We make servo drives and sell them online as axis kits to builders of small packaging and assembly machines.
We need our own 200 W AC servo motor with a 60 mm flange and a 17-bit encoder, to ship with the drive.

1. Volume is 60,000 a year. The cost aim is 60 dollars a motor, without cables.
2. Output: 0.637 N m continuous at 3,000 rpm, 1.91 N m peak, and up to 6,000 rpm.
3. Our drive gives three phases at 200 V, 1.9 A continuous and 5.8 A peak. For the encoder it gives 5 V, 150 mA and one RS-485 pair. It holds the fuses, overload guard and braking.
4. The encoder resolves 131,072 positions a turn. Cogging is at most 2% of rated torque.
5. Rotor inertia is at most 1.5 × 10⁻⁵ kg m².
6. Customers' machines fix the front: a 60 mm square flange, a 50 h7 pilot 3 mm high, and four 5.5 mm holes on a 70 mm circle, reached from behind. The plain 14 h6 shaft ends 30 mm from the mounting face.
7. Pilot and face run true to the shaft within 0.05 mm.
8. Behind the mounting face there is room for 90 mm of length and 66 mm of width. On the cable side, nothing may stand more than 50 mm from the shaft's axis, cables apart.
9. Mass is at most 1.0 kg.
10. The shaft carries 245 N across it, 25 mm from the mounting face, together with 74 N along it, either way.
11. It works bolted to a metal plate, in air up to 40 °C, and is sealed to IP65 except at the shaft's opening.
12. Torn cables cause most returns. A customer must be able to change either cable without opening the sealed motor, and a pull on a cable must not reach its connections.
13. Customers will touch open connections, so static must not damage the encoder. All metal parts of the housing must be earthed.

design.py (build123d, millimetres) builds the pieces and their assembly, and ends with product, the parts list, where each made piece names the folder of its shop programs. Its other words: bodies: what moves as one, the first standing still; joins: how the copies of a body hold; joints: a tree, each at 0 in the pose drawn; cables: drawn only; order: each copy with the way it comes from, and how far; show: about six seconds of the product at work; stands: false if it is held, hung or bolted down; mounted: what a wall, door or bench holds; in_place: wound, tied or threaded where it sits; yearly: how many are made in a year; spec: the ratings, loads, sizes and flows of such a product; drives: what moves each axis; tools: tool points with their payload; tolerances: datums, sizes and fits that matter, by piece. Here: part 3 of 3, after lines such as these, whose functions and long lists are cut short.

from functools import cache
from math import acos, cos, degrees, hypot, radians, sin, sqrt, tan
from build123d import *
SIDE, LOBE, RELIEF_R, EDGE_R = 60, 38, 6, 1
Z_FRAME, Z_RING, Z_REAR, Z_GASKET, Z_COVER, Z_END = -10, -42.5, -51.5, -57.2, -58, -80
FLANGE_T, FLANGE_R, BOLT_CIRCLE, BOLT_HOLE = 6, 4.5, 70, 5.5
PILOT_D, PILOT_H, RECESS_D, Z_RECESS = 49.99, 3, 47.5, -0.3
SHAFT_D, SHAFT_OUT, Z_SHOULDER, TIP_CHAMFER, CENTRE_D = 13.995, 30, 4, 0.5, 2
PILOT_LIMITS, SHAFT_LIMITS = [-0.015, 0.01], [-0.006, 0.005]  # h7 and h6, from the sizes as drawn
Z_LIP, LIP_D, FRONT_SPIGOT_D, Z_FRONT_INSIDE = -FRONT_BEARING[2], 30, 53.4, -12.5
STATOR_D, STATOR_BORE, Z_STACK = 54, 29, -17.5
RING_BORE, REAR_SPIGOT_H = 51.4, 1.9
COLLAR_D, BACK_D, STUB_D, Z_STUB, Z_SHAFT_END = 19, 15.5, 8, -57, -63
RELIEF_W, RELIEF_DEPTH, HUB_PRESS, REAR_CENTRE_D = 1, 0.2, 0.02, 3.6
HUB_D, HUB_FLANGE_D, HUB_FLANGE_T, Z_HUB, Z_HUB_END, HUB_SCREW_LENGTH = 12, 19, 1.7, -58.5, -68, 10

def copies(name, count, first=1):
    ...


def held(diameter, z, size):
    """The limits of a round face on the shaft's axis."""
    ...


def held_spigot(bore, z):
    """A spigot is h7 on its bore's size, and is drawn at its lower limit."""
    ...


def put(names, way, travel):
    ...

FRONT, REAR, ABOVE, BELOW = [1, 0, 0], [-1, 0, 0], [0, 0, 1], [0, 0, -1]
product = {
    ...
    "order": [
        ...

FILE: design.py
        {"group": "encoder plug", "steps": [
            {"put": ["Encoder plug hood-1"]},
            put("@encoder loom", FRONT, 20),  # its cores come out below, and are wired to the insert there
            put("Encoder plug insert-1", BELOW, 20),
        ]},
        {"group": "power loom", "steps": [{"put": ["Power cable-1"]}, put("Power cable bush-1", REAR, 10), put("Power cable ferrule-1", REAR, 10)]},
        {"group": "power plug", "steps": [
            {"put": ["Power plug hood-1"]},
            put(["@power loom", "Power plug insert-1"], BELOW, 20),  # the insert is already wired to the cores
            put("Power cable cradle-1", BELOW, 15),
        ]},
        {"put": ["Front bracket-1"]},
        put("@rotor", FRONT, 75),
        put("Bearing spacer-1", FRONT, 35),
        put("Bearing plate-1", FRONT, 35),
        put(copies("Plate screw", 3), FRONT, 15),
        put("@wound stator", REAR, 60),
        put(["Rear bearing inner ring-1", "Rear bearing outer ring-1"], REAR, 25),
        put("Wave washer-1", REAR, 15),
        put("Rear bracket-1", REAR, 25),
        put(copies("Tie washer", 4), REAR, 10),  # captive on their screws
        put(copies("Tie screw", 4), REAR, 60),  # tightened crosswise under a dial gauge: pilot and face run true to the shaft within 0.04
        put("@optics", REAR, 20),
        put(copies("Carrier screw", 2), REAR, 20),
        put("Disc hub-1", REAR, 20),
        put("Hub washer-1", REAR, 10),
        put("Hub screw-1", REAR, 20),
        # The shaft is turned in its own bearings while the disc's tracks are centred to 0.003 under a microscope. Then direct current
        # from U to V and W holds the rotor, the disc's index is turned to the emitter, and light cures the adhesive.
        put("Code disc-1", REAR, 15),
        # The lead is plugged in from outside. The board is shifted within its holes until sine and cosine are round, and then screwed down;
        # what is left of the angle between index and magnets is measured against the back EMF, and stored in the board's memory.
        put("@board", REAR, 15),
        put(copies("Board washer", 3), REAR, 10),
        put(copies("Board screw", 3), REAR, 15),
        put("Cover gasket-1", REAR, 25),
        put("Harness plug-1", ABOVE, 15),  # it hangs on the cover's socket by the harness, and is plugged with the cover held off
        put("@cover", REAR, 30),
        put(copies("Cover screw", 4), REAR, 30),
        put("Encoder plug gasket-1", ABOVE, 10),
        put("@encoder plug", ABOVE, 20),
        put(copies("Encoder plug screw", 2), ABOVE, 20),
        put("Power plug gasket-1", ABOVE, 10),
        put("@power plug", ABOVE, 20),
        put(copies("Power plug screw", 2), ABOVE, 20),
        put("Rating label-1", [0, 1, 0], 10),
    ],
    "show": [
        {"move": {"shaft": 90}, "seconds": 0.8},
        {"move": {"shaft": 180}, "seconds": 0.8},
        {"move": {"shaft": -180}, "seconds": 1.4},
        {"move": {"shaft": 1440}, "seconds": 3, "steady": True},
    ],
    "tolerances": {
        "Front bracket": {"features": [held(PILOT_D, PILOT_H / 2, PILOT_LIMITS), held_spigot(FRONT_SPIGOT_D, Z_FRAME - 1)]},
        "Frame": {"features": [held(FRONT_SPIGOT_D, Z_FRAME - 1, "H7"), held(STATOR_D, Z_RING + 1, "H7")]},
        "Terminal ring": {"features": [held_spigot(STATOR_D, Z_RING + 1), held(RING_BORE, Z_REAR + 1, "H7")]},
        "Rear bracket": {"features": [held_spigot(RING_BORE, Z_REAR + 1)]},
        "Shaft": {"features": [held(SHAFT_D, SHAFT_OUT / 2, SHAFT_LIMITS), held(STUB_D + HUB_PRESS, Z_HUB - 1, "js6")]},
        "Disc hub": {"features": [held(STUB_D, Z_HUB - 1, "H7")]},
    },
    "stands": False,
    "mounted": ["Front bracket-1"],
    "spec": {
        "size": [SHAFT_OUT - Z_END, SIDE, None],
        "grams": 900,
        "volts": 200,
        "watts": 200,
        "ip": 65,  # the shaft's opening is excepted from this rating
        "mates": [["Front bracket-1", f"PCD {BOLT_CIRCLE}"]],
        "loads": [
            {"on": "Shaft-1", "newtons": 245, "way": BELOW, "at": [SHAFT_OUT - 5, 0, SIDE / 2]},
            {"on": "Shaft-1", "newtons": 74, "way": REAR, "at": [SHAFT_OUT, 0, SIDE / 2]},
            {"joint": "shaft", "newton_metres": 1.91},
        ],
    },
}
